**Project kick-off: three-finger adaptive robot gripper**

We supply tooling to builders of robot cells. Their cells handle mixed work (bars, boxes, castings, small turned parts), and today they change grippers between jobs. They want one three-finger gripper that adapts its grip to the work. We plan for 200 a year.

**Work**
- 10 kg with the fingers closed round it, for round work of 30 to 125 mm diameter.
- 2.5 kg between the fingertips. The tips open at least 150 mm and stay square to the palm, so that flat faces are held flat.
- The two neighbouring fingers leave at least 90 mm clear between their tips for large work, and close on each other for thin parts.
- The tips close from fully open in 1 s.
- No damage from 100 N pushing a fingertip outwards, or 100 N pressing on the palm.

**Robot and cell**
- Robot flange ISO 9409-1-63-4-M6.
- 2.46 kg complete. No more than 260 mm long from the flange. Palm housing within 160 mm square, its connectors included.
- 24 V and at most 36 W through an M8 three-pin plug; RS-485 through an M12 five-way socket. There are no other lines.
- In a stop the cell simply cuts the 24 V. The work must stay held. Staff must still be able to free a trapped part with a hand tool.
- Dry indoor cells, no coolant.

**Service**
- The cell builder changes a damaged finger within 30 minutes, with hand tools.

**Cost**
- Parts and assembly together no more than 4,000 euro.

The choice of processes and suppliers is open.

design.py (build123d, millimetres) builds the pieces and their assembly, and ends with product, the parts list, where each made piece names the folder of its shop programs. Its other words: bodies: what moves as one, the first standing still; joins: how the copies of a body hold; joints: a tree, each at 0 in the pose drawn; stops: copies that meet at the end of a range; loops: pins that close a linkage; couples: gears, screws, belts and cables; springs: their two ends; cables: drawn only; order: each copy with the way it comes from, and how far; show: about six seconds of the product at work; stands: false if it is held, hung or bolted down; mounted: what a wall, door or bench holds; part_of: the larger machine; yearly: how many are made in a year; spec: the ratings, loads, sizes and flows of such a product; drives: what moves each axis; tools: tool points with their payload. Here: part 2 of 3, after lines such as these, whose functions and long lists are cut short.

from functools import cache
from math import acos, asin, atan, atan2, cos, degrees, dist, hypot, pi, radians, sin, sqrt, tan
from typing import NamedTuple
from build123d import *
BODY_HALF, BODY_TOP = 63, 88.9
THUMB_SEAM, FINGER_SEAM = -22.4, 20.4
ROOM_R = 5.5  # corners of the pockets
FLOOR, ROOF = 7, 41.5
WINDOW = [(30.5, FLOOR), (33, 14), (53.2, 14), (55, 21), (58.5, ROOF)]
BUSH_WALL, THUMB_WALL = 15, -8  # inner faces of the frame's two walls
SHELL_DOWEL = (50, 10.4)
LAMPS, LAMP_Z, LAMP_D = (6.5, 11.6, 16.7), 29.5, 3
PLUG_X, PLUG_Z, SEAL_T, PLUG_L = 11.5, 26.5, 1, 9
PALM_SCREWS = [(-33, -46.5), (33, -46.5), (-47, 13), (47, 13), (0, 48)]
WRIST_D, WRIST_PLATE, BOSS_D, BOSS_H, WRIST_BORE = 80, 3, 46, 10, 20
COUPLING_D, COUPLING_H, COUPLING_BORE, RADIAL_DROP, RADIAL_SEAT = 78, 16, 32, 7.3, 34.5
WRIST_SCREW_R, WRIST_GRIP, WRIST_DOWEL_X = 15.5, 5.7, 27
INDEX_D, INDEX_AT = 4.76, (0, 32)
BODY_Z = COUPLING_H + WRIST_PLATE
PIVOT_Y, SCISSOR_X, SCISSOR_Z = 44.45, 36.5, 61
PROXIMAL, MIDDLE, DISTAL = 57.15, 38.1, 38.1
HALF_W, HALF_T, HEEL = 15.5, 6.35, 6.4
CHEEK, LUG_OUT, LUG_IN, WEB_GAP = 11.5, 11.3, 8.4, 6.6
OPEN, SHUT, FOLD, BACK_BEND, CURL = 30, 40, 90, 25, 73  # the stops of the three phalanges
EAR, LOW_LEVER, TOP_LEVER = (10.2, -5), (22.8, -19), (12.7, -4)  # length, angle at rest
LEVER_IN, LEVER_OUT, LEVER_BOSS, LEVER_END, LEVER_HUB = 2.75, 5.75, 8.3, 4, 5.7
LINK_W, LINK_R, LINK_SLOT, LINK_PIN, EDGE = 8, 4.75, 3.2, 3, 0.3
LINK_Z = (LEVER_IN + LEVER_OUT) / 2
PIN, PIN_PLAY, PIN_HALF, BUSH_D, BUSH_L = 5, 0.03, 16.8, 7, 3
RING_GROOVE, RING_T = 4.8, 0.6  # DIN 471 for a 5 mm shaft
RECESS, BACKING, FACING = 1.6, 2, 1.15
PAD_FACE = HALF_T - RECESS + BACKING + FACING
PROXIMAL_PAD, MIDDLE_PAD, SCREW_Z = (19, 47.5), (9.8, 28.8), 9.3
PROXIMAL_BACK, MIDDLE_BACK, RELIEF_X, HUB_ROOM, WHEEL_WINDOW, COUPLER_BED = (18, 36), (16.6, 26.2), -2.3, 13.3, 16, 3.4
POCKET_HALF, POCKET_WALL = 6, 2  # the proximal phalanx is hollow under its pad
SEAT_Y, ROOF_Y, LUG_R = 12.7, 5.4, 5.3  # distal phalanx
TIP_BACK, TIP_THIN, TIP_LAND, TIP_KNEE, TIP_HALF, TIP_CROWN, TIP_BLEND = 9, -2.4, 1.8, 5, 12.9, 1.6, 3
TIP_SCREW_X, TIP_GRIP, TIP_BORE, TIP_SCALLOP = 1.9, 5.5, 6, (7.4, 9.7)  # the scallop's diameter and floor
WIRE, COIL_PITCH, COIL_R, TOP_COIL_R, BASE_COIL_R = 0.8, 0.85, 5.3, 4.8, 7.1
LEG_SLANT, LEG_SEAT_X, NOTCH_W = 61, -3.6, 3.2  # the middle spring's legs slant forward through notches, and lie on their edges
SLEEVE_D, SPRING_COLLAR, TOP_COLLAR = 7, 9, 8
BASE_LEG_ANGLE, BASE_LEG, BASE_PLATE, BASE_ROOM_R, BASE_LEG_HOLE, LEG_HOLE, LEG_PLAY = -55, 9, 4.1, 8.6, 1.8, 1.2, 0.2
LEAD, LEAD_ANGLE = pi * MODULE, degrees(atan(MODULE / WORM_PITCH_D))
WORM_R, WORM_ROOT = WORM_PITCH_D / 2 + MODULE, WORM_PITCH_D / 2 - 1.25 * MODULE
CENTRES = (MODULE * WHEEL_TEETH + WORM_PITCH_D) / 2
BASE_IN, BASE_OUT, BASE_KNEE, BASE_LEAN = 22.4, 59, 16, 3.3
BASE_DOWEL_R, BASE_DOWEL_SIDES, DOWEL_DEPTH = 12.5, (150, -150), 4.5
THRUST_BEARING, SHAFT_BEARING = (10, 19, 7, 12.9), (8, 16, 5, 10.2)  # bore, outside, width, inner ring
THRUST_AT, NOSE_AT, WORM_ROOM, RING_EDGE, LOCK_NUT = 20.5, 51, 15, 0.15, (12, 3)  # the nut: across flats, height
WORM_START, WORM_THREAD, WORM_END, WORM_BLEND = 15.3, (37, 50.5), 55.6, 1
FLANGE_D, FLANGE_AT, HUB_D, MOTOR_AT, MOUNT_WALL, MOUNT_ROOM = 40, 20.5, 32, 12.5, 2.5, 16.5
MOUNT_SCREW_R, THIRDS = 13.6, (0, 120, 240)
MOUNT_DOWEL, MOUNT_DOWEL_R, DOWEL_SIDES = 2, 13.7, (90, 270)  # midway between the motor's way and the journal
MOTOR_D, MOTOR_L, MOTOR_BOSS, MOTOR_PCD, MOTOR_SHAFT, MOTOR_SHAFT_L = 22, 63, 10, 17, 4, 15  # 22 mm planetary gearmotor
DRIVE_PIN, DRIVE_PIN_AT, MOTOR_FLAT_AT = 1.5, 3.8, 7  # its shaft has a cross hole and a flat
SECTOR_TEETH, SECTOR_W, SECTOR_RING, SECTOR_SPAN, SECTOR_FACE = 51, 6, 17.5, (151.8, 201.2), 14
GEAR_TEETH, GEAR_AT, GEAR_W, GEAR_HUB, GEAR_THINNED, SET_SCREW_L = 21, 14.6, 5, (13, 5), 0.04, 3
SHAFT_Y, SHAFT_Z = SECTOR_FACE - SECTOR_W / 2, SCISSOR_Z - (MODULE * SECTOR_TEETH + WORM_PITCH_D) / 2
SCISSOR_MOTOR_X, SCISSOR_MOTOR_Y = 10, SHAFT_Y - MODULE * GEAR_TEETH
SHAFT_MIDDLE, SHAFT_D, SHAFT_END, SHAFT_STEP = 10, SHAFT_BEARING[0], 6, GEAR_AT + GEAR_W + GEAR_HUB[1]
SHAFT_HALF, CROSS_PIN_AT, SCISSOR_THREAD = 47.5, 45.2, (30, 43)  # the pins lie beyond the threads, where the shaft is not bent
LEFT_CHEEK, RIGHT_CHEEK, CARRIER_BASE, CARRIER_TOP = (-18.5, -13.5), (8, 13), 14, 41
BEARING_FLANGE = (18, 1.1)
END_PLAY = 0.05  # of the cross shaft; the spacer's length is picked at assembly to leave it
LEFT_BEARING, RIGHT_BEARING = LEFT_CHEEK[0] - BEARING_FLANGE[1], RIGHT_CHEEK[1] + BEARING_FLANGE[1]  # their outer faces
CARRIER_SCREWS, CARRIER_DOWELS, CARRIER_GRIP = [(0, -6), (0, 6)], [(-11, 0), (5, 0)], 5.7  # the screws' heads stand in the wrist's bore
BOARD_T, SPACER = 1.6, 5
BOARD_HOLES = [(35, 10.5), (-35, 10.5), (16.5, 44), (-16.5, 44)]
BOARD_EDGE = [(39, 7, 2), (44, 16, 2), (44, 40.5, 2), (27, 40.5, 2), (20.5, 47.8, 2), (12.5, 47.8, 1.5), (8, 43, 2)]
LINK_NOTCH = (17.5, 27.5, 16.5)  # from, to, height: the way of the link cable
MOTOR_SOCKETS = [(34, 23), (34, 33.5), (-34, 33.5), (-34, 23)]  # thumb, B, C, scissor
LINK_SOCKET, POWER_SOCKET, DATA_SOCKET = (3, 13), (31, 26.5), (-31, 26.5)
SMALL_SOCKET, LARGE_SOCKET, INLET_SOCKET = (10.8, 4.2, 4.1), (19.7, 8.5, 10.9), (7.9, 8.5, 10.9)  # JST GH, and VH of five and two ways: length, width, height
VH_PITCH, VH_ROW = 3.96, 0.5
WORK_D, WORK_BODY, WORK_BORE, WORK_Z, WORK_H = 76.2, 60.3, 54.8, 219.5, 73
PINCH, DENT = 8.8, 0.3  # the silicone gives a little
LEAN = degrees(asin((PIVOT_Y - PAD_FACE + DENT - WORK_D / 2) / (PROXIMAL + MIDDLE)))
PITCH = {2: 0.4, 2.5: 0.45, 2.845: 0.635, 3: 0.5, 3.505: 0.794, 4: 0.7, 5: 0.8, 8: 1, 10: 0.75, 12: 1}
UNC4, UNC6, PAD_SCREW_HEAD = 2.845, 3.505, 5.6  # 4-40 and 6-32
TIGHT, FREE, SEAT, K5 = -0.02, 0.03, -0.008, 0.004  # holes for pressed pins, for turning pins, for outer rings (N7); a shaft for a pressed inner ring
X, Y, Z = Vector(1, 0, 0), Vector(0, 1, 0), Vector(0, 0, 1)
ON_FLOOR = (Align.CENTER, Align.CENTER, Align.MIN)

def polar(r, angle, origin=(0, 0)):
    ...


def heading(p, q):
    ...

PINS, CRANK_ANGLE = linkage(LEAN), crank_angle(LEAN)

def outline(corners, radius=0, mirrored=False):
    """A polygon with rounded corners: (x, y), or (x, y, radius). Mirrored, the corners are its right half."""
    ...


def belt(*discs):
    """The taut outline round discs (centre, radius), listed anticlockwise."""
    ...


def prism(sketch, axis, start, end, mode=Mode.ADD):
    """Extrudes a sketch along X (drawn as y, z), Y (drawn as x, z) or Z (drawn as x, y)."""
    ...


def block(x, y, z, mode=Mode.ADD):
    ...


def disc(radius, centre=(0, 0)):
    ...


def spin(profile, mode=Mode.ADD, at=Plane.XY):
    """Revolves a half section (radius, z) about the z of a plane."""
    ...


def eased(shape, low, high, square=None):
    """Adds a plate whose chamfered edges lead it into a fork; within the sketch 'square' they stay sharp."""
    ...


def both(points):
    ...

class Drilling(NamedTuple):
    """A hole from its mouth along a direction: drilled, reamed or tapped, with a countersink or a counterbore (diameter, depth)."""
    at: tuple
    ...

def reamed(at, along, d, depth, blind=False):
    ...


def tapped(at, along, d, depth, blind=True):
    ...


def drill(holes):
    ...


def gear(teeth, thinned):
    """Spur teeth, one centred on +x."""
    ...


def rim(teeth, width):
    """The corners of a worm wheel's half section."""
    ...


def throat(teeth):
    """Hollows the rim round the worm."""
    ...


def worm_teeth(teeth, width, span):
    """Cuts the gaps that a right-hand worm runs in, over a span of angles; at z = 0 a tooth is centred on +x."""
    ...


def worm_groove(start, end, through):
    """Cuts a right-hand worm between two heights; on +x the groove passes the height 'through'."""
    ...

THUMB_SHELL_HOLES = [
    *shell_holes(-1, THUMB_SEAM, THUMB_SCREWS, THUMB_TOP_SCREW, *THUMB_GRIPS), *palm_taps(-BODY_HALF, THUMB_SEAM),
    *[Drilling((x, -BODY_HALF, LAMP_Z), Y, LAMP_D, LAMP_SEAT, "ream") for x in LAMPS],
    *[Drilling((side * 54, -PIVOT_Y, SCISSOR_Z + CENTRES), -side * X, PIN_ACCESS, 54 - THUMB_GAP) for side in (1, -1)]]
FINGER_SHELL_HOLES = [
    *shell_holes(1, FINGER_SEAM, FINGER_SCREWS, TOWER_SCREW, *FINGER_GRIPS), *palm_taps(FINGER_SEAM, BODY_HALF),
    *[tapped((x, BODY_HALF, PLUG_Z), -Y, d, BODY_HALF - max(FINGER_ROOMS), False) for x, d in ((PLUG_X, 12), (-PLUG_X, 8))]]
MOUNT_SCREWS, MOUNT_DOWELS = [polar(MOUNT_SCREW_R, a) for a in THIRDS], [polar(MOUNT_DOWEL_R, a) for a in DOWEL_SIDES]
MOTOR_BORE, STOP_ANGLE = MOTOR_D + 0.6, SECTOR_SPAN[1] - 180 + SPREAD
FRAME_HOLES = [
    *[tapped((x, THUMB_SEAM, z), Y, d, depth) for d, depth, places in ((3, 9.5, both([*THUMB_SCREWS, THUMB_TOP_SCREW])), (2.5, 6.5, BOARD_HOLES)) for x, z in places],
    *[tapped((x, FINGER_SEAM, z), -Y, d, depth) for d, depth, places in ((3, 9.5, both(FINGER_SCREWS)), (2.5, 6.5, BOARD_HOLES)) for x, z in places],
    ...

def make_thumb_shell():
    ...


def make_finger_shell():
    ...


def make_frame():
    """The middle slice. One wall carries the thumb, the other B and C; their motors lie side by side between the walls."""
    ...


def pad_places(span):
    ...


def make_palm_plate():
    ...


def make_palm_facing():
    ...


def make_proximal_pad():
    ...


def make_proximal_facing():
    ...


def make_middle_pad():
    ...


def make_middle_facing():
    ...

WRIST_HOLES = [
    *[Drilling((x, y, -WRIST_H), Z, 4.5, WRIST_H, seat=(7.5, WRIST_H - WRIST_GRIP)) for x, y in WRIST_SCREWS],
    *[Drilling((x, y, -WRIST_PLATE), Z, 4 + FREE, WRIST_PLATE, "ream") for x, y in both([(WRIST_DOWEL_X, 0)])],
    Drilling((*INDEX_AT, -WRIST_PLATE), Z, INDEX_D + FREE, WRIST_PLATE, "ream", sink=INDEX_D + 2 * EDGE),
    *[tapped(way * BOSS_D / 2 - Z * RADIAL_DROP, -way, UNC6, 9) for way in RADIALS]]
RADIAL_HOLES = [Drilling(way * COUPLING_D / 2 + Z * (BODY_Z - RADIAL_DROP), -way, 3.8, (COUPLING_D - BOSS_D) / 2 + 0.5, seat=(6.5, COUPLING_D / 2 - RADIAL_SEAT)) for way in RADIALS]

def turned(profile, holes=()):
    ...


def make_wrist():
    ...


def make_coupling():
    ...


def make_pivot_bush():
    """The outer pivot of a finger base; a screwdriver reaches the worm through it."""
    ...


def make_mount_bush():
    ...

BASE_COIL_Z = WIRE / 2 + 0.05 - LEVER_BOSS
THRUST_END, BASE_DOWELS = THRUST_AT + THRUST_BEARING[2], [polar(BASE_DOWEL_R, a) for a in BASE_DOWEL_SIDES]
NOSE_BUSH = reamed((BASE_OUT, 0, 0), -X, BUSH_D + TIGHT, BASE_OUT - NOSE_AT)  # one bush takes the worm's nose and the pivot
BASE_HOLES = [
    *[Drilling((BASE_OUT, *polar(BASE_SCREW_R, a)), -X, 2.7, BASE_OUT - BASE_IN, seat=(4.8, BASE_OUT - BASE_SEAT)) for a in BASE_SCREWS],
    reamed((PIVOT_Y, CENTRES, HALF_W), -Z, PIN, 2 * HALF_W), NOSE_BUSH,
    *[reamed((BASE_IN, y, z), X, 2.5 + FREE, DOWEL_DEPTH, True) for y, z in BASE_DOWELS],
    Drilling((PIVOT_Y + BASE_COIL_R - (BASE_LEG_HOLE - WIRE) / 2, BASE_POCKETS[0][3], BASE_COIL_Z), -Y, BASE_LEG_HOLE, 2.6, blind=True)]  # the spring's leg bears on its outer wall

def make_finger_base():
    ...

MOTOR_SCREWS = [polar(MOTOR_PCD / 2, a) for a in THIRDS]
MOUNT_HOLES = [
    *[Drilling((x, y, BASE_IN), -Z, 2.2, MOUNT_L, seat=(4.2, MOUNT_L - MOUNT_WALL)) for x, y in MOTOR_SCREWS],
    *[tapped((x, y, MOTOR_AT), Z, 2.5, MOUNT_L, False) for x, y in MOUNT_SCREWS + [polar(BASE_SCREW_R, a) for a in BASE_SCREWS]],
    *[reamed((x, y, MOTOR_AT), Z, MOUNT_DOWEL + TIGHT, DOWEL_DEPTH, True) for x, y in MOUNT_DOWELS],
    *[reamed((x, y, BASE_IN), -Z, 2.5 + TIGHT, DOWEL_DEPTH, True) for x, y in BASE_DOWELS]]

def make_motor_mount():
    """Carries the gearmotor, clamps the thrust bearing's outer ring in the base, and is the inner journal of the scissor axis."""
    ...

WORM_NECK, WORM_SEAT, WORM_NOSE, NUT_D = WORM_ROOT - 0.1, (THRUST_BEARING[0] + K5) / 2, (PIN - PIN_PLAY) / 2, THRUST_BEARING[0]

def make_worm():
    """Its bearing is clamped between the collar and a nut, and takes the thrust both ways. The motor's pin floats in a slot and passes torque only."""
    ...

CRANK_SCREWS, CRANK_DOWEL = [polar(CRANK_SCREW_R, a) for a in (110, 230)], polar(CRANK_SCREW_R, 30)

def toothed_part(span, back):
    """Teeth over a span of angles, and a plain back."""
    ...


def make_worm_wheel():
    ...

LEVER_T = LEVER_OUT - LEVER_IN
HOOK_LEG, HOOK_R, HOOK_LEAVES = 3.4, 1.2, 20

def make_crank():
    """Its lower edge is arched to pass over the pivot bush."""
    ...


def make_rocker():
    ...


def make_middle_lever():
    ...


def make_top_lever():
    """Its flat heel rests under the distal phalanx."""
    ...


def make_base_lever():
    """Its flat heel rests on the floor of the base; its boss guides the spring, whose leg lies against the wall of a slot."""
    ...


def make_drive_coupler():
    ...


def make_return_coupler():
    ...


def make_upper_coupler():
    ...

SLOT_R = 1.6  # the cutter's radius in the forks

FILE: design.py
def fork(start, end, low, high, front=-20):
    """Clears a fork between two heights and two sides, from the back as far as 'front'."""
    prism(outline([(start, low), (end, low), (end, high), (start, high)], SLOT_R), "X", front, 20, Mode.SUBTRACT)


def phalanx_holes(length, pad):
    return [reamed((0, 0, LUG_OUT), -Z, BUSH_D + TIGHT, 2 * LUG_OUT), reamed((0, length, HALF_W), -Z, PIN, 2 * HALF_W),
            *[tapped((RECESS - HALF_T, y, z), X, UNC4, 5.2) for z, y in pad_places(pad)]]


PROXIMAL_HOLES, MIDDLE_HOLES = phalanx_holes(PROXIMAL, PROXIMAL_PAD), phalanx_holes(MIDDLE, MIDDLE_PAD)


def stop_height(x, angle):
    """Height at x of a stop face that lies flat when the joint has turned by this angle."""
    return HEEL / cos(radians(angle)) + x * tan(radians(angle))


LEG_Z = COIL_PITCH * (5 + LEG_SLANT / 180) / 2  # where the middle spring's legs leave its coil
LEG_EDGE = (COIL_R + WIRE / 2 - LEG_SEAT_X * cos(radians(LEG_SLANT))) / sin(radians(LEG_SLANT))  # from the pin to the edge that a leg lies on
ABOVE_PIN = outline([(20, 0), (20, 30)], mirrored=True)


def phalanx(length, shoulder, pad, back, gap, pin, way, holes):
    """Two lugs below, two cheeks above; the shoulder and the cheeks' square backs are the stops. From the height 'pin', a spring's leg points the 'way'."""
    with BuildPart() as piece:
        prism(outline([*shoulder, (HALF_T, length + HEEL), (-HALF_T, length + HEEL, HALF_T)]), "Z", -HALF_W, HALF_W)
        chamfer(piece.faces().filter_by(Plane.XY).edges(), EDGE)
        eased(belt(((0, 0), HALF_T), ((0, 15), HALF_T)), -LUG_OUT, LUG_OUT, ABOVE_PIN)
        fork(-20, gap, -LUG_IN, LUG_IN)
        fork(-20, back[0], -LUG_IN, LUG_IN, RELIEF_X)
        fork(length - WEB_GAP - 0.6, length + 20, -CHEEK, CHEEK)
        fork(back[1], length + 20, -CHEEK, CHEEK, RELIEF_X)
        block((-20, RECESS - HALF_T), pad, (-20, 20), Mode.SUBTRACT)
        for reach, floor in ((LEG_EDGE, 20), (LEG_EDGE + 3, LEG_SEAT_X)):
            prism(belt(*[((pin + way * y, -way * LEG_Z), NOTCH_W / 2) for y in (0, reach - NOTCH_W / 2)]), "X", -20, floor, Mode.SUBTRACT)
        drill(holes)
    return piece.part


def make_proximal_phalanx():
    apex = (stop_height(0, SHUT) - stop_height(0, OPEN)) / (tan(radians(OPEN)) + tan(radians(SHUT)))
    shoulder = [(-HALF_T, stop_height(HALF_T, SHUT)), (apex, stop_height(apex, OPEN)), (HALF_T, stop_height(HALF_T, OPEN))]
    low, high = PROXIMAL_BACK[0] + POCKET_WALL, PROXIMAL_BACK[1] - POCKET_WALL
    with BuildPart() as piece:
        add(phalanx(PROXIMAL, shoulder, PROXIMAL_PAD, PROXIMAL_BACK, WHEEL_WINDOW, PROXIMAL, -1, PROXIMAL_HOLES))
        prism(outline([(low, -POCKET_HALF), (high, -POCKET_HALF), (high, POCKET_HALF), (low, POCKET_HALF)], 3.2), "X", -20, HALF_T - POCKET_WALL, Mode.SUBTRACT)
    return piece.part


def make_middle_phalanx():
    with BuildPart() as piece:
        add(phalanx(MIDDLE, [(-HALF_T, HEEL), (HALF_T, HEEL)], MIDDLE_PAD, MIDDLE_BACK, WEB_GAP, 0, 1, MIDDLE_HOLES))
        block((COUPLER_BED, 20), (10, 30), (-LUG_IN, 0), Mode.SUBTRACT)  # the return coupler sinks in here when the tip curls
    return piece.part


TIP_H = DISTAL - SEAT_Y
TIP_SLOPE = (TIP_BACK - TIP_THIN) / (TIP_H - TIP_LAND)
TOP_COIL_Z = 2.1
DISTAL_HOLES = [reamed((0, 0, LUG_OUT), -Z, BUSH_D + TIGHT, 2 * LUG_OUT), reamed((*polar(*EAR), LEVER_OUT), -Z, LINK_PIN + FREE, LEVER_T),
                *[tapped((TIP_SCREW_X, SEAT_Y, z), -Y, 3, 5.3) for z in (SCREW_Z, -SCREW_Z)],
                reamed((0, SEAT_Y, 0), -Y, 3 + TIGHT, 3, True),
                Drilling((TOP_COIL_R - LEG_PLAY, SEAT_Y, TOP_COIL_Z), -Y, LEG_HOLE, SEAT_Y - ROOF_Y)]
TIP_SCREWS = [(TIP_SCREW_X, TIP_SCALLOP[1], z) for z in (SCREW_Z, -SCREW_Z)]
TIP_HOLES = [*[Drilling(at, -Y, 3.4, TIP_SCALLOP[1], seat=(TIP_BORE, TIP_SCALLOP[1] - TIP_GRIP)) for at in TIP_SCREWS],
             reamed((0, 0, 0), Y, 3 + FREE, 3.4, True)]


def make_distal_phalanx():
    """A wedge on two lugs, whose underside is both its stops. Its ear takes the upper drive coupler, and the top lever rests under its roof."""
    apex = (stop_height(0, 90 - CURL) - stop_height(0, BACK_BEND)) / (tan(radians(BACK_BEND)) - tan(radians(90 - CURL)))
    stops = [(x, stop_height(x, angle)) for x, angle in ((-HALF_T, 90 - CURL), (apex, BACK_BEND), (TIP_BACK, BACK_BEND))]
    heel = TIP_BACK + (SEAT_Y - ROOF_Y) * TIP_SLOPE
    with BuildPart() as piece:
        prism(outline([*stops, (TIP_BACK, SEAT_Y), (-HALF_T, SEAT_Y)]), "Z", -HALF_W, HALF_W)
        eased(outline([(-LUG_R, -LUG_R, LUG_R - 0.01), (LUG_R, -LUG_R, LUG_R - 0.01), (LUG_R, 10), (-LUG_R, 10)]), -LUG_OUT, LUG_OUT, ABOVE_PIN)
        prism(outline([(0, ROOF_Y), (heel, ROOF_Y), (TIP_BACK, SEAT_Y), (0, SEAT_Y)]), "Z", -LUG_IN, LUG_IN)
        eased(belt(((2, -0.5), LEVER_END), (polar(*EAR), LEVER_END), ((8.5, ROOF_Y), 3)), LEVER_IN, LEVER_OUT, ABOVE_PIN + disc(EAR[0]))
        block((-20, 20), (-20, ROOF_Y), (-LUG_IN, LEVER_IN), Mode.SUBTRACT)
        drill(DISTAL_HOLES)
    return piece.part


def tip_outline():
    """The tip seen from the front (y, z): straight, then tapered, with a crowned end."""
    with BuildSketch() as sketch:
        with BuildLine():
            Polyline((TIP_H - TIP_CROWN, -TIP_HALF), (TIP_KNEE, -HALF_W), (0, -HALF_W), (0, HALF_W), (TIP_KNEE, HALF_W), (TIP_H - TIP_CROWN, TIP_HALF))
            ThreePointArc((TIP_H - TIP_CROWN, TIP_HALF), (TIP_H, 0), (TIP_H - TIP_CROWN, -TIP_HALF))
        make_face()
        fillet(sketch.vertices().group_by(Axis.X)[-1], 1.5)
    return sketch.sketch


def make_fingertip():
    with BuildPart() as tip:
        prism(tip_outline(), "X", -HALF_T, TIP_BACK)
        prism(outline([(-HALF_T, 0), (TIP_BACK, 0), (TIP_BACK, TIP_LAND, TIP_BLEND), (TIP_THIN, TIP_H), (-HALF_T, TIP_H)]), "Z", -20, 20, Mode.INTERSECT)
        drill([*[Drilling(at, Y, TIP_SCALLOP[0], TIP_H) for at in TIP_SCREWS], *TIP_HOLES])
    return tip.part


def make_tip_facing():
    with BuildPart() as rubber:
        prism(tip_outline(), "X", -PAD_FACE, -HALF_T)
    return rubber.part


PIN_R, RING_AT = (PIN - PIN_PLAY) / 2, HALF_W + 0.05
PIN_GROOVE = (RING_AT, RING_AT + RING_T + 0.1)
PIN_PROFILE = [(r, side * z) for side in (1, -1) for r, z in [(PIN_R, PIN_GROOVE[0]), (RING_GROOVE / 2, PIN_GROOVE[0]), (RING_GROOVE / 2, PIN_GROOVE[1]), (PIN_R, PIN_GROOVE[1]),
                                                              (PIN_R, PIN_HALF - EDGE), (PIN_R - EDGE, PIN_HALF), (0, PIN_HALF)][::side]]
SLEEVE_R, COLLAR_Z = (SLEEVE_D - PIN_PLAY) / 2, LEVER_IN - 0.05


def sleeve_end(collar, side, journal):
    """From the collar to the axis: with a journal for a lever, or flat."""
    end = [(collar / 2, COLLAR_Z), (SLEEVE_R, COLLAR_Z), (SLEEVE_R, LEVER_BOSS - EDGE), (SLEEVE_R - EDGE, LEVER_BOSS), (0, LEVER_BOSS)] if journal else [(collar / 2, COLLAR_Z - EDGE), (collar / 2 - EDGE, COLLAR_Z), (0, COLLAR_Z)]
    return [(r, side * z) for r, z in end[::side]]


SPRING_SLEEVE_PROFILE = [*sleeve_end(SPRING_COLLAR, -1, True), *sleeve_end(SPRING_COLLAR, 1, True)]
TOP_SLEEVE_PROFILE = [*sleeve_end(TOP_COLLAR, -1, True), *sleeve_end(TOP_COLLAR, 1, False)]


def sleeve_bores(profile):
    """The bore, and the lead-in at its other end."""
    top = profile[-1][1]
    return [reamed((0, 0, top), -Z, PIN, top + LEVER_BOSS), reamed((0, 0, -LEVER_BOSS), Z, PIN, 1)]


def make_joint_pin():
    return turned(PIN_PROFILE)


def make_spring_sleeve():
    """Carries the rocker, the middle spring and the middle lever, so that they go into the fork as one."""
    return turned(SPRING_SLEEVE_PROFILE, sleeve_bores(SPRING_SLEEVE_PROFILE))


def make_top_sleeve():
    """Carries the top spring and the top lever."""
    return turned(TOP_SLEEVE_PROFILE, sleeve_bores(TOP_SLEEVE_PROFILE))


class Coil(NamedTuple):
    """A torsion spring. Its fixed leg meets the coil at the angle 'start' and the height z; 'turn' is 1 anticlockwise, 'climb' 1 toward +z."""
    radius: float
    start: float
    z: float
    degrees: float
    turn: int
    climb: int
    legs: tuple
    preload: float
    hook: float = 0


# Each coil turns the way its joint moves, so that it is wound up. They hold with 23 to 24 N mm, and reach 1100, 1250 and 1400 MPa at the ends of their travel.
BASE_SPRING = Coil(BASE_COIL_R, 0, BASE_COIL_Z, 4 * 360 + BASE_LEG_ANGLE, 1, 1, (10.4, BASE_LEG), 58)
MIDDLE_SPRING = Coil(COIL_R, -LEG_SLANT, LEG_Z, 5 * 360 + 2 * LEG_SLANT, 1, -1, (8.8, 8.8), 60)
TOP_SPRING = Coil(TOP_COIL_R, 0, TOP_COIL_Z, 5 * 360 - HOOK_LEAVES, -1, -1, (9.5, HOOK_LEG), 48, 2.2)


def coil_path(c):
    with BuildLine() as wire:
        coil = Edge.make_helix(COIL_PITCH, COIL_PITCH * c.degrees / 360, c.radius, lefthand=c.turn * c.climb < 0)
        coil = Plane((0, 0, c.z), x_dir=Vector(*polar(1, c.start)), z_dir=c.climb * Z) * coil
        enters, leaves = (Vector((coil % end).X, (coil % end).Y).normalized() for end in (0, 1))
        Line(coil @ 0 - enters * c.legs[0], coil @ 0)
        add(coil)
        leg = Line(coil @ 1, coil @ 1 + leaves * c.legs[1])
        if c.hook:
            bend = TangentArc(leg @ 1, leg @ 1 + (leaves + c.climb * Z) * HOOK_R, tangent=leaves)
            Line(bend @ 1, bend @ 1 + (bend % 1) * c.hook)
    return wire.edges()


def torsion_spring(c):
    path = Wire(coil_path(c))
    with BuildPart() as spring:
        with BuildSketch(Plane(path @ 0, z_dir=path % 0)):
            Circle(WIRE / 2)
        sweep(path=path)
    return spring.part


def make_base_spring():
    return torsion_spring(BASE_SPRING)


def make_middle_spring():
    return torsion_spring(MIDDLE_SPRING)


def make_top_spring():
    return torsion_spring(TOP_SPRING)


# ================================================================ scissor drive
SECTOR_FLOOR = MOTOR_AT - SHAFT_Y  # of the recess that centres it on its mount
SECTOR_HOLES = [*[Drilling((x, y, SECTOR_FLOOR), -Z, 2.7, SECTOR_FLOOR + SECTOR_W / 2) for x, y in MOUNT_SCREWS],
                *[reamed((x, y, SECTOR_FLOOR), -Z, MOUNT_DOWEL + FREE, SECTOR_FLOOR + SECTOR_W / 2) for x, y in MOUNT_DOWELS]]
SECTOR_PROFILE = [(MOTOR_BORE / 2, EDGE - SECTOR_W / 2), (MOTOR_BORE / 2 + EDGE, -SECTOR_W / 2), *rim(SECTOR_TEETH, SECTOR_W), (HUB_D / 2 + EDGE, SECTOR_W / 2),
                  (HUB_D / 2, SECTOR_W / 2 - EDGE), (HUB_D / 2, SECTOR_FLOOR), (MOTOR_BORE / 2, SECTOR_FLOOR)]


def sector_blank(hand=1):
    with BuildPart() as sector:
        spin(SECTOR_PROFILE)
        throat(SECTOR_TEETH)
        prism(toothed_part(SECTOR_SPAN, SECTOR_RING), "Z", -5, 5, Mode.INTERSECT)
        drill(SECTOR_HOLES)
        if hand < 0:
            mirror(about=Plane.XZ, mode=Mode.REPLACE)
    return sector.part


def make_right_sector():
    with BuildPart() as sector:
        add(sector_blank())
        worm_teeth(SECTOR_TEETH, SECTOR_W, SECTOR_SPAN)
    return sector.part


def make_left_sector():
    with BuildPart() as sector:
        add(make_right_sector())
        mirror(about=Plane.XZ, mode=Mode.REPLACE)
    return sector.part


SCISSOR_GROOVE_AT = SCISSOR_X + LEAD * (PINCH + 180) * SECTOR_TEETH / 360
SCISSOR_WORM_PROFILE = [(0, SHAFT_STEP), (WORM_NECK, SHAFT_STEP), (WORM_NECK, SCISSOR_THREAD[0]), (WORM_R, SCISSOR_THREAD[0] + WORM_BLEND),
                        (WORM_R, SCISSOR_THREAD[1] - WORM_BLEND), (WORM_NECK, SCISSOR_THREAD[1]), (WORM_NECK, SHAFT_HALF), (0, SHAFT_HALF)]
SCISSOR_WORM_BORE = reamed((0, 0, SHAFT_HALF), -Z, SHAFT_END, SHAFT_HALF - SHAFT_STEP)
SCISSOR_WORM_MOUTH = Drilling((0, 0, SHAFT_STEP), Z, SHAFT_END, 2, sink=SHAFT_D)  # clears the shaft's shoulder, so that the pin alone places the worm
SCISSOR_WORM_PIN = Drilling((WORM_NECK, 0, CROSS_PIN_AT), -X, 2 + TIGHT, 2 * WORM_NECK, "ream")


def make_right_scissor_worm():
    with BuildPart() as worm:
        spin(SCISSOR_WORM_PROFILE)
        worm_groove(*SCISSOR_THREAD, SCISSOR_GROOVE_AT)
        drill([SCISSOR_WORM_BORE, SCISSOR_WORM_MOUTH, SCISSOR_WORM_PIN])
    return worm.part


def make_left_scissor_worm():
    with BuildPart() as worm:
        add(make_right_scissor_worm())
        mirror(about=Plane.XZ, mode=Mode.REPLACE)
    return worm.part


GEAR_SCREW_AT, SHAFT_FLAT = GEAR_W + GEAR_HUB[1] / 2, 0.5
SHAFT_R, SHAFT_END_R = SHAFT_D / 2 - 0.003, SHAFT_END / 2 - 0.01  # h5, a push fit in the bearings; a slip fit in the worms
SHOULDERS = (LEFT_BEARING + SHAFT_BEARING[2] + 0.1, RIGHT_BEARING - SHAFT_BEARING[2] - 0.1)


def shaft_end(side, shoulder):
    steps = [(SHAFT_R, SHAFT_STEP - EDGE), (SHAFT_R - EDGE, SHAFT_STEP), (SHAFT_END_R, SHAFT_STEP), (SHAFT_END_R, SHAFT_HALF - EDGE), (SHAFT_END_R - EDGE, SHAFT_HALF), (0, SHAFT_HALF)]
    return [(SHAFT_MIDDLE / 2, shoulder), (SHAFT_R, shoulder), *[(r, side * z) for r, z in steps]][::side]


SHAFT_PROFILE = [*shaft_end(-1, SHOULDERS[0]), *shaft_end(1, SHOULDERS[1])]
SHAFT_HOLES = [Drilling((SHAFT_END / 2, 0, z), -X, 2, SHAFT_END, "ream") for z in (CROSS_PIN_AT, -CROSS_PIN_AT)]


def make_scissor_shaft():
    with BuildPart() as shaft:
        spin(SHAFT_PROFILE)
        block((SHAFT_D / 2 - SHAFT_FLAT, 5), (-5, 5), (GEAR_AT + GEAR_SCREW_AT - 2.1, GEAR_AT + GEAR_SCREW_AT + 2.1), Mode.SUBTRACT)
        drill(SHAFT_HOLES)
    return shaft.part


GEAR_SET_SCREW = tapped((0, -GEAR_HUB[0] / 2, GEAR_SCREW_AT), Y, 3, GEAR_HUB[0] / 2 - 1, False)
GEAR_NOSE = (5.2, GEAR_AT - RIGHT_BEARING)  # bears on the inner ring: radius, height


def gear_bore(d):
    return reamed((0, 0, GEAR_W + GEAR_HUB[1]), -Z, d + 0.02, GEAR_W + GEAR_HUB[1] + GEAR_NOSE[1])


def spur_gear(bore, nose):
    with BuildPart() as wheel:
        prism(gear(GEAR_TEETH, GEAR_THINNED), "Z", 0, GEAR_W)
        prism(disc(GEAR_HUB[0] / 2), "Z", 0, GEAR_W + GEAR_HUB[1])
        if nose:
            prism(disc(GEAR_NOSE[0]), "Z", 0, -GEAR_NOSE[1])
        drill([gear_bore(bore), GEAR_SET_SCREW])
    return wheel.part


def make_motor_gear():
    return spur_gear(MOTOR_SHAFT, False)


def make_shaft_gear():
    return spur_gear(SHAFT_D, True)


SHAFT_AT, SCISSOR_MOTOR_AT = (SHAFT_Y, SHAFT_Z), (SCISSOR_MOTOR_Y, SHAFT_Z)
CARRIER_MOTOR_SCREWS = [polar(MOTOR_PCD / 2, 90 + a, SCISSOR_MOTOR_AT) for a in THIRDS]
CARRIER_HOLES = [*[tapped((x, y, FLOOR), Z, 4, CARRIER_BASE - FLOOR, False) for x, y in CARRIER_SCREWS],
                 *[reamed((x, y, FLOOR), Z, 3 + FREE, CARRIER_BASE - FLOOR) for x, y in CARRIER_DOWELS],  # through, so that the dowels can be driven on and out
                 *[Drilling((RIGHT_CHEEK[1], y, z), -X, 2.2, RIGHT_CHEEK[1] - SCISSOR_MOTOR_X, seat=(4.2, RIGHT_CHEEK[1] - SCISSOR_MOTOR_X - 2)) for y, z in CARRIER_MOTOR_SCREWS],
                 reamed((RIGHT_CHEEK[1], *SCISSOR_MOTOR_AT), -X, MOTOR_BOSS + FREE, RIGHT_CHEEK[1] - SCISSOR_MOTOR_X)]


def make_scissor_carrier():
    """Two cheeks on a foot: both hold the cross shaft, the wide one also the gearmotor."""
    foot, reach = FLOOR, SHAFT_BEARING[1] / 2 + 1.5
    with BuildPart() as carrier:
        block((LEFT_CHEEK[0], RIGHT_CHEEK[1]), (SCISSOR_MOTOR_Y - 12, SHAFT_Y + reach), (foot, CARRIER_BASE))
        prism(outline([(SHAFT_Y - reach, foot), (SHAFT_Y + reach, foot), (SHAFT_Y + reach, SHAFT_Z + reach, 6), (SHAFT_Y - reach, SHAFT_Z + reach, 6)]), "X", *LEFT_CHEEK)
        prism(outline([(SCISSOR_MOTOR_Y - 12, foot), (SHAFT_Y + reach, foot), (SHAFT_Y + reach, CARRIER_TOP, 6), (SCISSOR_MOTOR_Y - 12, CARRIER_TOP, 6)]), "X", *RIGHT_CHEEK)
        prism(outline([(-30, CARRIER_BASE), (SHAFT_Y - reach, CARRIER_BASE, ROOM_R), (SHAFT_Y - reach, 50), (-30, 50)]), "X", RIGHT_CHEEK[0], SCISSOR_MOTOR_X, Mode.SUBTRACT)
        r, left, right = (SHAFT_BEARING[1] + SEAT) / 2, LEFT_CHEEK[0], RIGHT_CHEEK[1]
        spin([(0, left), (r + EDGE, left), (r, left + EDGE), (r, right - EDGE), (r + EDGE, right), (0, right)], Mode.SUBTRACT, Plane((0, *SHAFT_AT), z_dir=X))
        drill(CARRIER_HOLES)
    return carrier.part


# ================================================================ boards
def board_outline(side):
    """Side 1 faces the thumb, side -1 the receptacles; the link cable's notch lies on the same side of the hand in both."""
    start, end, height = LINK_NOTCH
    low = BOARD_EDGE[0][1]
    corners = [(start, low, 1), (start, height, 2), (end, height, 2), (end, low, 1), *BOARD_EDGE, *[(-x, y, r) for x, y, r in BOARD_EDGE[::-1]]]
    return outline([(side * x, y, r) for x, y, r in corners])


def header_pins(x, y, ways):
    return [(x + VH_PITCH * (k - (ways - 1) / 2), y + VH_ROW) for k in range(ways)]


DRIVE_LINK_PINS, BUS_LINK_PINS, INLET_PINS = header_pins(*LINK_SOCKET, 5), header_pins(-LINK_SOCKET[0], LINK_SOCKET[1], 5), header_pins(*POWER_SOCKET, 2)


def board(side, pins):
    with BuildPart() as plate:
        prism(board_outline(side), "Z", 0, BOARD_T)
        drill([Drilling((x, y, BOARD_T), -Z, d, BOARD_T) for d, places in ((2.7, BOARD_HOLES), (1.7, pins)) for x, y in places])
    return plate.part


def make_drive_board():
    return board(1, DRIVE_LINK_PINS)


def make_bus_board():
    return board(-1, BUS_LINK_PINS + INLET_PINS)


WORK_PROFILE = [(WORK_BORE / 2, 0), (34, 0), (34, 2.8), (WORK_D / 2 - 1, 2.8), (WORK_D / 2, 3.8), (WORK_D / 2, 11, 1.5), (WORK_BODY / 2, 14.5, 4), (WORK_BODY / 2, WORK_H - 0.5), (WORK_BODY / 2 - 0.5, WORK_H), (WORK_BORE / 2, WORK_H)]


def make_sleeve():
    """The workpiece."""
    return turned(WORK_PROFILE)


# ================================================================ bought parts
def shank(d, length):
    return [(d / 2, 0.12 * d - length), (0.38 * d, -length), (0, -length)]


def key_socket(across, top, depth):
    with BuildSketch() as hexagon:
        RegularPolygon(across / 2, 6, major_radius=False)
    prism(hexagon.sketch, "Z", top, top - depth, Mode.SUBTRACT)


def cap_screw(d, length):
    head, key = {2: (3.8, 1.5), 2.5: (4.5, 2), 3: (5.5, 2.5), UNC6: (5.7, 2.78), 4: (7, 3)}[d]
    with BuildPart() as screw:
        spin([(0, d), (head / 2 - 0.08 * d, d), (head / 2, 0.9 * d), (head / 2, 0), (d / 2, 0), *shank(d, length)])
        key_socket(key, d, 0.55 * d)
    return screw.part


def make_crank_screw():
    with BuildPart() as screw:
        spin([(0, 0), (2.8, 0), (1.25, -1.55), *shank(2.5, 8)])
        key_socket(1.5, 0, 1.1)
    return screw.part


def make_pad_screw():
    with BuildPart() as screw:
        spin([(0, 0), (PAD_SCREW_HEAD / 2, 0), (UNC4 / 2, (UNC4 - PAD_SCREW_HEAD) / 2), *shank(UNC4, 6.35)])
        for axis in "XY":
            prism(outline([(-1.6, 0), (-0.5, -1.4), (0.5, -1.4), (1.6, 0)]), axis, -0.35, 0.35, Mode.SUBTRACT)
    return screw.part


def make_set_screw():
    with BuildPart() as screw:
        spin([(0, 0), (1.5, 0), *shank(3, SET_SCREW_L)])
        key_socket(1.5, 0, 1.2)
    return screw.part


def dowel(d, length):
    return turned([(0, 0), (0.4 * d, 0), (d / 2, 0.1 * d), (d / 2, length - 0.1 * d), (0.4 * d, length), (0, length)])


def tube(inside, outside, length):
    return turned([(inside / 2, 0), (outside / 2, 0), (outside / 2, length), (inside / 2, length)])


def inner_ring(bore, outside, width, ring):
    return turned([(bore / 2, RING_EDGE), (bore / 2 + RING_EDGE, 0), (ring / 2, 0), (ring / 2, width), (bore / 2 + RING_EDGE, width), (bore / 2, width - RING_EDGE)])


def outer_ring(bore, outside, width, ring):
    lip, shield = outside / 2 - (ring - bore) / 2, ring / 2 + 0.15
    return turned([(outside / 2 - RING_EDGE, 0), (outside / 2, RING_EDGE), (outside / 2, width - RING_EDGE), (outside / 2 - RING_EDGE, width),
                   (lip, width), (lip, width - 0.3), (shield, width - 0.3), (shield, 0.3), (lip, 0.3), (lip, 0)])


def flanged_ring(bore, outside, width, ring):
    with BuildPart() as race:
        add(outer_ring(bore, outside, width, ring))
        add(Pos(0, 0, width - BEARING_FLANGE[1]) * tube(outside - 1, *BEARING_FLANGE))
    return race.part


def make_snap_ring():
    with BuildPart() as ring:
        with BuildSketch():
            Circle(3.25)
            with Locations((0.8, -3.2), (-0.8, -3.2)):
                Circle(0.7)
            Circle(RING_GROOVE / 2, mode=Mode.SUBTRACT)
            Rectangle(0.4, 5, align=(Align.CENTER, Align.MAX), mode=Mode.SUBTRACT)
        extrude(amount=RING_T)
    return ring.part


MOTOR_THREADS = [tapped((x, y, 0), -Z, 2, 4.8) for x, y in MOTOR_SCREWS]


def make_gearmotor():
    """Gearhead, motor and encoder, with the mounting face at z = 0."""
    r, bore = MOTOR_D / 2, MOTOR_SHAFT / 2 + 0.03
    return turned([(0, -10), (bore, -10), (bore, 1.5), (MOTOR_BOSS / 2, 1.5), (MOTOR_BOSS / 2, 0), (r, 0), (r, -26), (r - 0.4, -26.5), (r - 0.1, -27), (r - 0.1, 5 - MOTOR_L),
                   (r - 0.8, 5 - MOTOR_L), (r - 0.8, -MOTOR_L), (0, -MOTOR_L)], MOTOR_THREADS)

def make_gearmotor_shaft():
    r = MOTOR_SHAFT / 2
    with BuildPart() as shaft:
        spin([(0, -9.9), (r, -9.9), (r, MOTOR_SHAFT_L - EDGE), (r - EDGE, MOTOR_SHAFT_L), (0, MOTOR_SHAFT_L)])
        block((r - SHAFT_FLAT, 5), (-5, 5), (MOTOR_FLAT_AT, 20), Mode.SUBTRACT)
        drill([Drilling((r, 0, DRIVE_PIN_AT), -X, DRIVE_PIN, MOTOR_SHAFT)])
    return shaft.part


def hexagon_nut(across, height):
    with BuildSketch() as hexagon:
        RegularPolygon(across / 2, 6, major_radius=False)
    prism(hexagon.sketch, "Z", 0, height)
    spin([(0, 0), (across, 0), (across / 2, height), (0, height)], Mode.INTERSECT)


def make_lock_nut():
    with BuildPart() as nut:
        hexagon_nut(*LOCK_NUT)
        drill([Drilling((0, 0, 0), Z, NUT_D, LOCK_NUT[1])])
    return nut.part


def make_data_receptacle():
    """M12 socket, five ways, IEC 61076-2-101."""
    with BuildPart() as receptacle:
        hexagon_nut(16, 2)
        spin([(0, -PLUG_L), (6, -PLUG_L), (6, 0), (7.2, 0), (7.2, 2.6), (6.7, 2.6), (6.7, 11.5), (6, 11.5), (5.5, 11), (5.5, 3), (4.1, 3), (4.1, 11), (0, 11)])
        drill([Drilling((x, y, 11), -Z, 1.3, 6) for x, y in [(0, 0), *[polar(2.5, 45 + 90 * k) for k in range(4)]]])
    return receptacle.part


def make_power_receptacle():
    """M8 plug, three ways, IEC 61076-2-104."""
    with BuildPart() as receptacle:
        hexagon_nut(10, 2)
        spin([(0, -PLUG_L), (4, -PLUG_L), (4, 2.5), *[(4 - 0.5 * (k % 2), 3 + 0.5 * k) for k in range(9)], (3.4, 7.5), (3.4, 10.5), (2.7, 10.5), (2.7, 4.5), (0, 4.5)])
        for a in (0, 90, 180):
            prism(disc(0.5, polar(1.7, a)), "Z", 4.5, 9)
    return receptacle.part


PIPE_L = BODY_HALF + THUMB_SEAM - SPACER - BOARD_T - 1.5


def make_light_pipe():
    """Barbs hold it over the whole length of its seat."""
    core, barb = LAMP_D / 2 - 0.1, LAMP_D / 2 + 0.025
    barbs = [corner for z in [-1.2 * k for k in range(6, 0, -1)] for corner in ((core, z), (barb, z + 0.4), (barb, z + 0.9), (core, z + 0.9))]
    return turned([(0, -PIPE_L), (core - EDGE, -PIPE_L), (core, EDGE - PIPE_L), *barbs, (core, 0), (1.8, 0), (1.8, 0.3), (1, 0.7), (0, 0.8)])


CLIP_EYE = 5.5


def make_cable_clip():
    with BuildPart() as clip:
        Box(8, 10, 1, align=ON_FLOOR)
        prism(outline([(3.6, 0), (3.6, CLIP_EYE + 2.6, 2)], mirrored=True), "Y", -2, 2)
        prism(outline([(2.4, CLIP_EYE - 1.4), (2.4, CLIP_EYE + 1.4)], 1, mirrored=True), "Y", -2, 2, Mode.SUBTRACT)
        block((-0.6, 0.6), (-2, 2), (CLIP_EYE, 10), Mode.SUBTRACT)
    return clip.part


def socket(length, width, height):
    with BuildPart() as shroud:
        Box(length, width, height, align=ON_FLOOR)
        block((1 - length / 2, length / 2 - 1), (0.6 - width / 2, width / 2 - 0.6), (1, height), Mode.SUBTRACT)
        block((-1, 1), (0, width / 2), (1, height), Mode.SUBTRACT)
    return shroud.part


def plug(length, width, height):
    """Keyed by a rib."""
    with BuildPart() as body:
        block((0.98 - length / 2, length / 2 - 0.98), (0.6 - width / 2, width / 2 - 0.6), (1, height + 2.5))
        block((-0.9, 0.9), (0, width / 2), (1, height + 2.5))
    return body.part


# ================================================================ places
BODY = Pos(0, 0, BODY_Z)
AXIS_Z = BODY_Z + SCISSOR_Z
BASES = [Location(Plane((0, 0, AXIS_Z), -Y, -X)),
         *[Location(Plane((side * SCISSOR_X, 0, AXIS_Z), Y, X)) * Rot(-side * PINCH, 0, 0) for side in (1, -1)]]
FINGERS = [base * Pos(PIVOT_Y, CENTRES) for base in BASES]
WORMS = [base * Location(Plane.YZ) for base in BASES]
MOTORS = [*[axis * Pos(0, 0, MOTOR_AT) for axis in WORMS], BODY * Location(Plane((SCISSOR_MOTOR_X, *SCISSOR_MOTOR_AT), Z, X))]
CROSS = BODY * Location(Plane((0, *SHAFT_AT), Z, X))
GEARS = [BODY * Location(Plane((GEAR_AT, *at), -Y, X)) for at in (SCISSOR_MOTOR_AT, SHAFT_AT)]
DRIVE_BOARD, BUS_BOARD = BODY * Location(Plane((0, THUMB_SEAM - SPACER, 0), X, -Y)), BODY * Location(Plane((0, FINGER_SEAM + SPACER, 0), -X, Y))
SMALL_SOCKETS = [*[DRIVE_BOARD * Pos(*at, BOARD_T) for at in MOTOR_SOCKETS], BUS_BOARD * Pos(*DATA_SOCKET, BOARD_T)]
LARGE_SOCKETS = [DRIVE_BOARD * Pos(*LINK_SOCKET, BOARD_T), BUS_BOARD * Pos(-LINK_SOCKET[0], LINK_SOCKET[1], BOARD_T)]
PLUGS = [BODY * Location(Plane((x, BODY_HALF, PLUG_Z), Z, Y)) for x in (PLUG_X, -PLUG_X)]
INLET = BUS_BOARD * Pos(*POWER_SOCKET, BOARD_T)
SIDE_WALL = heading(*WINDOW[-2:])
CLIPS = [BODY * Pos(sum(LINK_NOTCH[:2]) / 2, SHAFT_Y, FLOOR), BODY * Pos(WINDOW[-2][0], SHAFT_Y, WINDOW[-2][1]) * Rot(0, -SIDE_WALL, 0) * Pos(6.5, 0)]  # they keep the leads off the scissor gears


def on_pin(pin, angle=0, z=0):
    return Location((*PINS[pin], z), (0, 0, angle))


def between(low, high, z):
    return on_pin(low, heading(PINS[low], PINS[high]) - 90, z)


def pointing(at, way):
    return Location(Plane(at, z_dir=way))


def seated(holes):
    """Screws on the floors of their counterbores."""
    return [pointing(Vector(h.at) + h.along * h.seat[1], -h.along) for h in holes if h.seat]


PADS = [on_pin(pin, LEAN) * Location(Plane((RECESS - HALF_T, 0, 0), Z, -X)) for pin in ("o1", "o2")]
TIP = on_pin("o3") * Pos(0, SEAT_Y)
JOINTS = ("o1", "o2", "o3")
SHELL_SEATS = [seated(THUMB_SHELL_HOLES), seated(FINGER_SHELL_HOLES)]

if __name__ == "__main__":
    base, mount, worm, wheel, crank, rocker = make_finger_base(), make_motor_mount(), make_worm(), make_worm_wheel(), make_crank(), make_rocker()
    base_lever, middle_lever, top_lever = make_base_lever(), make_middle_lever(), make_top_lever()
    drive_coupler, return_coupler, upper_coupler = make_drive_coupler(), make_return_coupler(), make_upper_coupler()
    proximal, middle, distal, tip, tip_facing = make_proximal_phalanx(), make_middle_phalanx(), make_distal_phalanx(), make_fingertip(), make_tip_facing()
    proximal_pad, proximal_facing, middle_pad, middle_facing = make_proximal_pad(), make_proximal_facing(), make_middle_pad(), make_middle_facing()
    base_spring, middle_spring, top_spring, spring_sleeve, top_sleeve = make_base_spring(), make_middle_spring(), make_top_spring(), make_spring_sleeve(), make_top_sleeve()
    pivot_bush, mount_bush, joint_pin, snap_ring, joint_bush = make_pivot_bush(), make_mount_bush(), make_joint_pin(), make_snap_ring(), tube(PIN, BUSH_D, BUSH_L)
    gearmotor, gearmotor_shaft, light_pipe, spacer = make_gearmotor(), make_gearmotor_shaft(), make_light_pipe(), tube(2.7, 5, SPACER)
    pad_screw, crank_screw, set_screw, cable_clip, lock_nut = make_pad_screw(), make_crank_screw(), make_set_screw(), make_cable_clip(), make_lock_nut()
    m2x6, m25x12, m25x40, m3x10, m3x16, m3x35, m4x12, unc6 = [
        cap_screw(*size) for size in ((2, 6), (2.5, 12), (2.5, 40), (3, 10), (3, 16), (3, 35), (4, 12), (UNC6, 19.05))]
    pin15x8, pin2x8, pin25x8, pin3x6, pin3x8, pin4x8 = dowel(DRIVE_PIN, 8), dowel(2, 8), dowel(2.5, 8), dowel(3, 6), dowel(3, 8), dowel(4, 8)
    thrust, nose_bush = (inner_ring(*THRUST_BEARING), outer_ring(*THRUST_BEARING)), tube(PIN, BUSH_D, NOSE_BUSH.depth)
    shaft = inner_ring(*SHAFT_BEARING), flanged_ring(*SHAFT_BEARING)
    small_socket, small_plug, large_socket, large_plug = socket(*SMALL_SOCKET), plug(*SMALL_SOCKET), socket(*LARGE_SOCKET), plug(*LARGE_SOCKET)
    shaft_seats = [CROSS * pointing(Z * (face - side * SHAFT_BEARING[2]), side * Z) for face, side in ((RIGHT_BEARING, 1), (LEFT_BEARING, -1))]
    on_flat = MOTOR_SHAFT / 2 - SHAFT_FLAT + SET_SCREW_L

    assembly = Compound(children=[
        make_coupling(),  # Coupling-1
        BODY * make_wrist(),  # Wrist-1
        BODY * make_frame(),  # Frame-1
        BODY * make_thumb_shell(),  # Thumb shell-1
        BODY * make_finger_shell(),  # Finger shell-1
        BODY * Pos(0, 0, BODY_TOP) * make_palm_plate(),  # Palm plate-1
        BODY * Pos(0, 0, BODY_TOP) * make_palm_facing(),  # Palm facing-1
        *[place * unc6 for place in seated(RADIAL_HOLES)],  # Coupling screw
        Pos(*INDEX_AT, COUPLING_H - 7) * dowel(INDEX_D, 9.5),  # Index dowel-1
        *[BODY * place * m4x12 for place in seated(WRIST_HOLES)],  # Wrist screw
        *[BODY * Pos(x, y, 0.2 - WRIST_PLATE) * pin4x8 for x, y in both([(WRIST_DOWEL_X, 0)])],  # Wrist dowel
        *[BODY * place * m3x16 for seats in SHELL_SEATS for place in seats[:4]],  # Shell screw
        *[BODY * place * m3x35 for seats in SHELL_SEATS for place in seats[4:]],  # Long shell screw
        *[BODY * pointing((x, seam - 4, z), Y) * pin3x8 for seam in (THUMB_SEAM, FINGER_SEAM) for x, z in both([SHELL_DOWEL])],  # Shell dowel
        *[BODY * pointing((x, -BODY_HALF, LAMP_Z), -Y) * light_pipe for x in LAMPS],  # Light pipe
        PLUGS[0] * Pos(0, 0, SEAL_T) * make_data_receptacle(),  # Data receptacle-1
        PLUGS[1] * Pos(0, 0, SEAL_T) * make_power_receptacle(),  # Power receptacle-1
        PLUGS[0] * tube(12.2, 18, SEAL_T),  # Data washer-1
        PLUGS[1] * tube(8.2, 12, SEAL_T),  # Power washer-1
        *[axis * pivot_bush for axis in WORMS],  # Pivot bush
        *[axis * mount_bush for axis in WORMS[1:]],  # Mount bush

        *[place * base for place in BASES],  # Finger base
        *[axis * mount for axis in WORMS],  # Motor mount
        *[axis * worm for axis in WORMS],  # Worm
        *[axis * Pos(0, 0, THRUST_AT) * thrust[0] for axis in WORMS],  # Thrust bearing inner
        *[axis * Pos(0, 0, THRUST_AT) * thrust[1] for axis in WORMS],  # Thrust bearing outer
        *[axis * pointing(Z * THRUST_AT, -Z) * lock_nut for axis in WORMS],  # Lock nut
        *[axis * Pos(0, 0, NOSE_AT) * nose_bush for axis in WORMS],  # Nose bush
        *[place * gearmotor for place in MOTORS],  # Gearmotor
        *[place * gearmotor_shaft for place in MOTORS],  # Gearmotor shaft
        *[place * pointing((-4, 0, DRIVE_PIN_AT), X) * pin15x8 for place in MOTORS[:3]],  # Drive pin
        *[axis * place * m2x6 for axis in WORMS for place in seated(MOUNT_HOLES)],  # Motor screw
        *[BODY * place * m2x6 for place in seated(CARRIER_HOLES)],  # Motor screw
        *[place * pointing((0, -r, GEAR_SCREW_AT), -Y) * set_screw for place, r in zip(GEARS, (on_flat, SHAFT_D / 2 - SHAFT_FLAT + SET_SCREW_L))],  # Set screw
        *[place * seat * m25x40 for place in BASES for seat in seated(BASE_HOLES)],  # Base screw
        *[axis * pointing((x, y, -THUMB_WALL), -Z) * m25x12 for axis in WORMS for x, y in MOUNT_SCREWS],  # Mount screw
        *[axis * pointing((x, y, MOTOR_AT + DOWEL_DEPTH), -Z) * pin2x8 for axis in WORMS for x, y in MOUNT_DOWELS],  # Mount dowel
        *[axis * Pos(x, y, BASE_IN - DOWEL_DEPTH) * pin25x8 for axis in WORMS for x, y in BASE_DOWELS],  # Base dowel

        *[f * on_pin("o1", CRANK_ANGLE) * wheel for f in FINGERS],  # Worm wheel
        *[f * on_pin("o1", CRANK_ANGLE) * crank for f in FINGERS],  # Crank
        *[f * on_pin("o1", CRANK_ANGLE) * Pos(x, y, LEVER_OUT - 0.05) * crank_screw for f in FINGERS for x, y in CRANK_SCREWS],  # Crank screw
        *[f * on_pin("o1", CRANK_ANGLE) * Pos(*CRANK_DOWEL, LEVER_OUT - 8.15) * pin3x8 for f in FINGERS],  # Crank dowel
        *[f * on_pin("o2", heading(PINS["o2"], PINS["c"])) * rocker for f in FINGERS],  # Rocker
        *[f * on_pin("o1") * base_lever for f in FINGERS],  # Base lever
        *[f * on_pin("o2") * middle_lever for f in FINGERS],  # Middle lever
        *[f * on_pin("o3") * top_lever for f in FINGERS],  # Top lever
        *[f * between("a", "b", LINK_Z) * drive_coupler for f in FINGERS],  # Drive coupler
        *[f * between("e", "f", -LINK_Z) * return_coupler for f in FINGERS],  # Return coupler
        *[f * between(*ends) * upper_coupler for f in FINGERS for ends in (("c", "d", LINK_Z), ("g", "h", -LINK_Z))],  # Upper coupler
        *[f * on_pin(pin, 0, (LINK_Z if pin < "e" else -LINK_Z) - LINK_W / 2) * pin3x8 for f in FINGERS for pin in "abcdefgh"],  # Link pin
        *[f * on_pin("o1", LEAN) * proximal for f in FINGERS],  # Proximal phalanx
        *[f * on_pin("o2", LEAN) * middle for f in FINGERS],  # Middle phalanx
        *[f * on_pin("o3") * distal for f in FINGERS],  # Distal phalanx
        *[f * TIP * tip for f in FINGERS],  # Fingertip
        *[f * TIP * tip_facing for f in FINGERS],  # Tip facing
        *[f * TIP * seat * m3x10 for f in FINGERS for seat in seated(TIP_HOLES)],  # Tip screw
        *[f * TIP * pointing((0, -3, 0), Y) * pin3x6 for f in FINGERS],  # Tip dowel
        *[f * PADS[0] * proximal_pad for f in FINGERS],  # Proximal pad
        *[f * PADS[0] * proximal_facing for f in FINGERS],  # Proximal facing
        *[f * PADS[1] * middle_pad for f in FINGERS],  # Middle pad
        *[f * PADS[1] * middle_facing for f in FINGERS],  # Middle facing
        *[f * pad * Pos(x, y, BACKING - 0.05) * pad_screw for f in FINGERS for pad, span in zip(PADS, (PROXIMAL_PAD, MIDDLE_PAD)) for x, y in pad_places(span)],  # Pad screw
        *[BODY * Pos(x, y, BODY_TOP + BACKING - 0.05) * pad_screw for x, y in PALM_SCREWS],  # Palm screw
        *[f * on_pin(pin) * joint_pin for f in FINGERS for pin in JOINTS],  # Joint pin
        *[f * on_pin(pin, 0, z) * snap_ring for f in FINGERS for pin in JOINTS for z in (RING_AT, -RING_AT - RING_T)],  # Snap ring
        *[f * on_pin(pin, 0, z) * joint_bush for f in FINGERS for pin in JOINTS for z in (LUG_IN, -LUG_IN - BUSH_L)],  # Joint bush
        *[f * on_pin("o2") * spring_sleeve for f in FINGERS],  # Spring sleeve
        *[f * on_pin("o3") * top_sleeve for f in FINGERS],  # Top sleeve
        *[f * on_pin("o1") * base_spring for f in FINGERS],  # Base spring
        *[f * on_pin("o2", LEAN) * middle_spring for f in FINGERS],  # Middle spring
        *[f * on_pin("o3") * top_spring for f in FINGERS],  # Top spring

        BODY * make_scissor_carrier(),  # Scissor carrier-1
        *[BODY * place * m4x12 for place in seated(FRAME_HOLES)],  # Carrier screw
        *[BODY * Pos(x, y, FLOOR - 4.5) * pin3x8 for x, y in CARRIER_DOWELS],  # Carrier dowel
        CROSS * make_scissor_shaft(),  # Scissor shaft-1
        *[place * shaft[0] for place in shaft_seats],  # Shaft bearing inner
        *[place * shaft[1] for place in shaft_seats],  # Shaft bearing outer
        CROSS * Pos(0, 0, -SHAFT_STEP) * tube(SHAFT_D + 0.1, 11, SHAFT_STEP + LEFT_BEARING - END_PLAY),  # Shaft spacer-1
        GEARS[0] * make_motor_gear(),  # Motor gear-1
        GEARS[1] * make_shaft_gear(),  # Shaft gear-1
        CROSS * make_right_scissor_worm(),  # Right scissor worm-1
        CROSS * Rot(180, 0, 0) * make_left_scissor_worm(),  # Left scissor worm-1
        *[CROSS * pointing((-4, 0, x), X) * pin2x8 for x in (CROSS_PIN_AT, -CROSS_PIN_AT)],  # Cross pin
        WORMS[1] * Pos(0, 0, SHAFT_Y) * make_right_sector(),  # Right sector-1
        WORMS[2] * Pos(0, 0, SHAFT_Y) * make_left_sector(),  # Left sector-1

        DRIVE_BOARD * make_drive_board(),  # Drive board-1
        BUS_BOARD * make_bus_board(),  # Bus board-1
        *[place * Pos(x, y, -SPACER) * spacer for place in (DRIVE_BOARD, BUS_BOARD) for x, y in BOARD_HOLES],  # Board spacer
        *[place * Pos(x, y, BOARD_T) * m25x12 for place in (DRIVE_BOARD, BUS_BOARD) for x, y in BOARD_HOLES],  # Board screw
        *[place * small_socket for place in SMALL_SOCKETS],  # Small socket
        *[place * small_plug for place in SMALL_SOCKETS],  # Small plug
        *[place * large_socket for place in LARGE_SOCKETS],  # Large socket
        *[place * large_plug for place in LARGE_SOCKETS],  # Large plug
        INLET * socket(*INLET_SOCKET),  # Inlet socket-1
        INLET * plug(*INLET_SOCKET),  # Inlet plug-1
        *[place * cable_clip for place in CLIPS],  # Cable clip
        Pos(0, 0, WORK_Z) * make_sleeve(),  # Sleeve-1
    ])


# ================================================================ the product
def spot(place, point=(0, 0, 0)):
    return [round(c, 4) for c in (place * Pos(*point)).position]


def way(place, direction):
    return [round(c, 6) for c in (place * Pos(*direction)).position - place.position]


def copies(piece, count=1, group=0, after=0):
    """The names of the copies in the n-th group of a piece."""
    return [f"{piece}-{after + group * count + k + 1}" for k in range(count)]


def put(names, direction, travel=15):
    return {"put": [names] if isinstance(names, str) else names, "from": list(direction), "travel": travel}


def made(material, finish, *names):
    return {name: {"folder": name.lower().replace(" ", "_"), "material": material, "finish": finish} for name in names}


def thread(d, start, end, male=True):
    return {"male": male, "d": d, "pitch": PITCH[d], "from": list(start), "to": list(end)}


def threads(holes):
    return [thread(h.d, Vector(h.at), Vector(h.at) + h.along * h.depth, False) for h in holes if h.cut == "tap"]


def bought(name, finish, material, grams, **more):
    return {"bought": name, "finish": finish, "material": material, "grams": grams, **more}


BLACK, MOTOR = "black anodise", "DC motor 22 mm, 24 V 14 W, with planetary gearbox 35:1 and incremental encoder, shaft with flat and cross hole"
pieces = {
    **made("aluminium 6061-T6", BLACK, "Frame", "Thumb shell", "Finger shell", "Wrist", "Coupling", "Finger base", "Motor mount", "Proximal phalanx", "Middle phalanx", "Distal phalanx"),
    **made("aluminium 7075-T6", BLACK, "Crank", "Rocker", "Base lever", "Middle lever", "Top lever", "Drive coupler", "Return coupler", "Upper coupler"),
    **made("aluminium 6061-T6", "aluminium", "Palm plate", "Proximal pad", "Middle pad", "Fingertip", "Scissor carrier"),
    **made("silicone", "black rubber", "Palm facing", "Proximal facing", "Middle facing", "Tip facing"),
    **made("stainless steel 303", "stainless steel", "Pivot bush"),
    **made("stainless steel 420", "stainless steel", "Joint pin"),
    **made("phosphor bronze", "bronze", "Worm wheel", "Right sector", "Left sector", "Mount bush", "Spring sleeve", "Top sleeve"),
    **made("case-hardening steel 16MnCr5", "steel", "Worm"),
    **made("alloy steel 42CrMo4", "steel", "Right scissor worm", "Left scissor worm", "Scissor shaft", "Motor gear"),
    **made("brass C360", "brass", "Shaft gear"),
    **made("spring steel", "zinc steel", "Base spring", "Middle spring", "Top spring"),
    **made("FR4", "green plastic", "Drive board", "Bus board"),
    **{name: {"bought": size, "finish": "blackened steel"} for name, size in {
        "Wrist screw": "ISO4762 M4x12", "Carrier screw": "ISO4762 M4x12", "Shell screw": "ISO4762 M3x16", "Base screw": "ISO4762 M2.5x40", "Crank screw": "ISO10642 M2.5x8", "Set screw": "ISO4026 M3x3"}.items()},
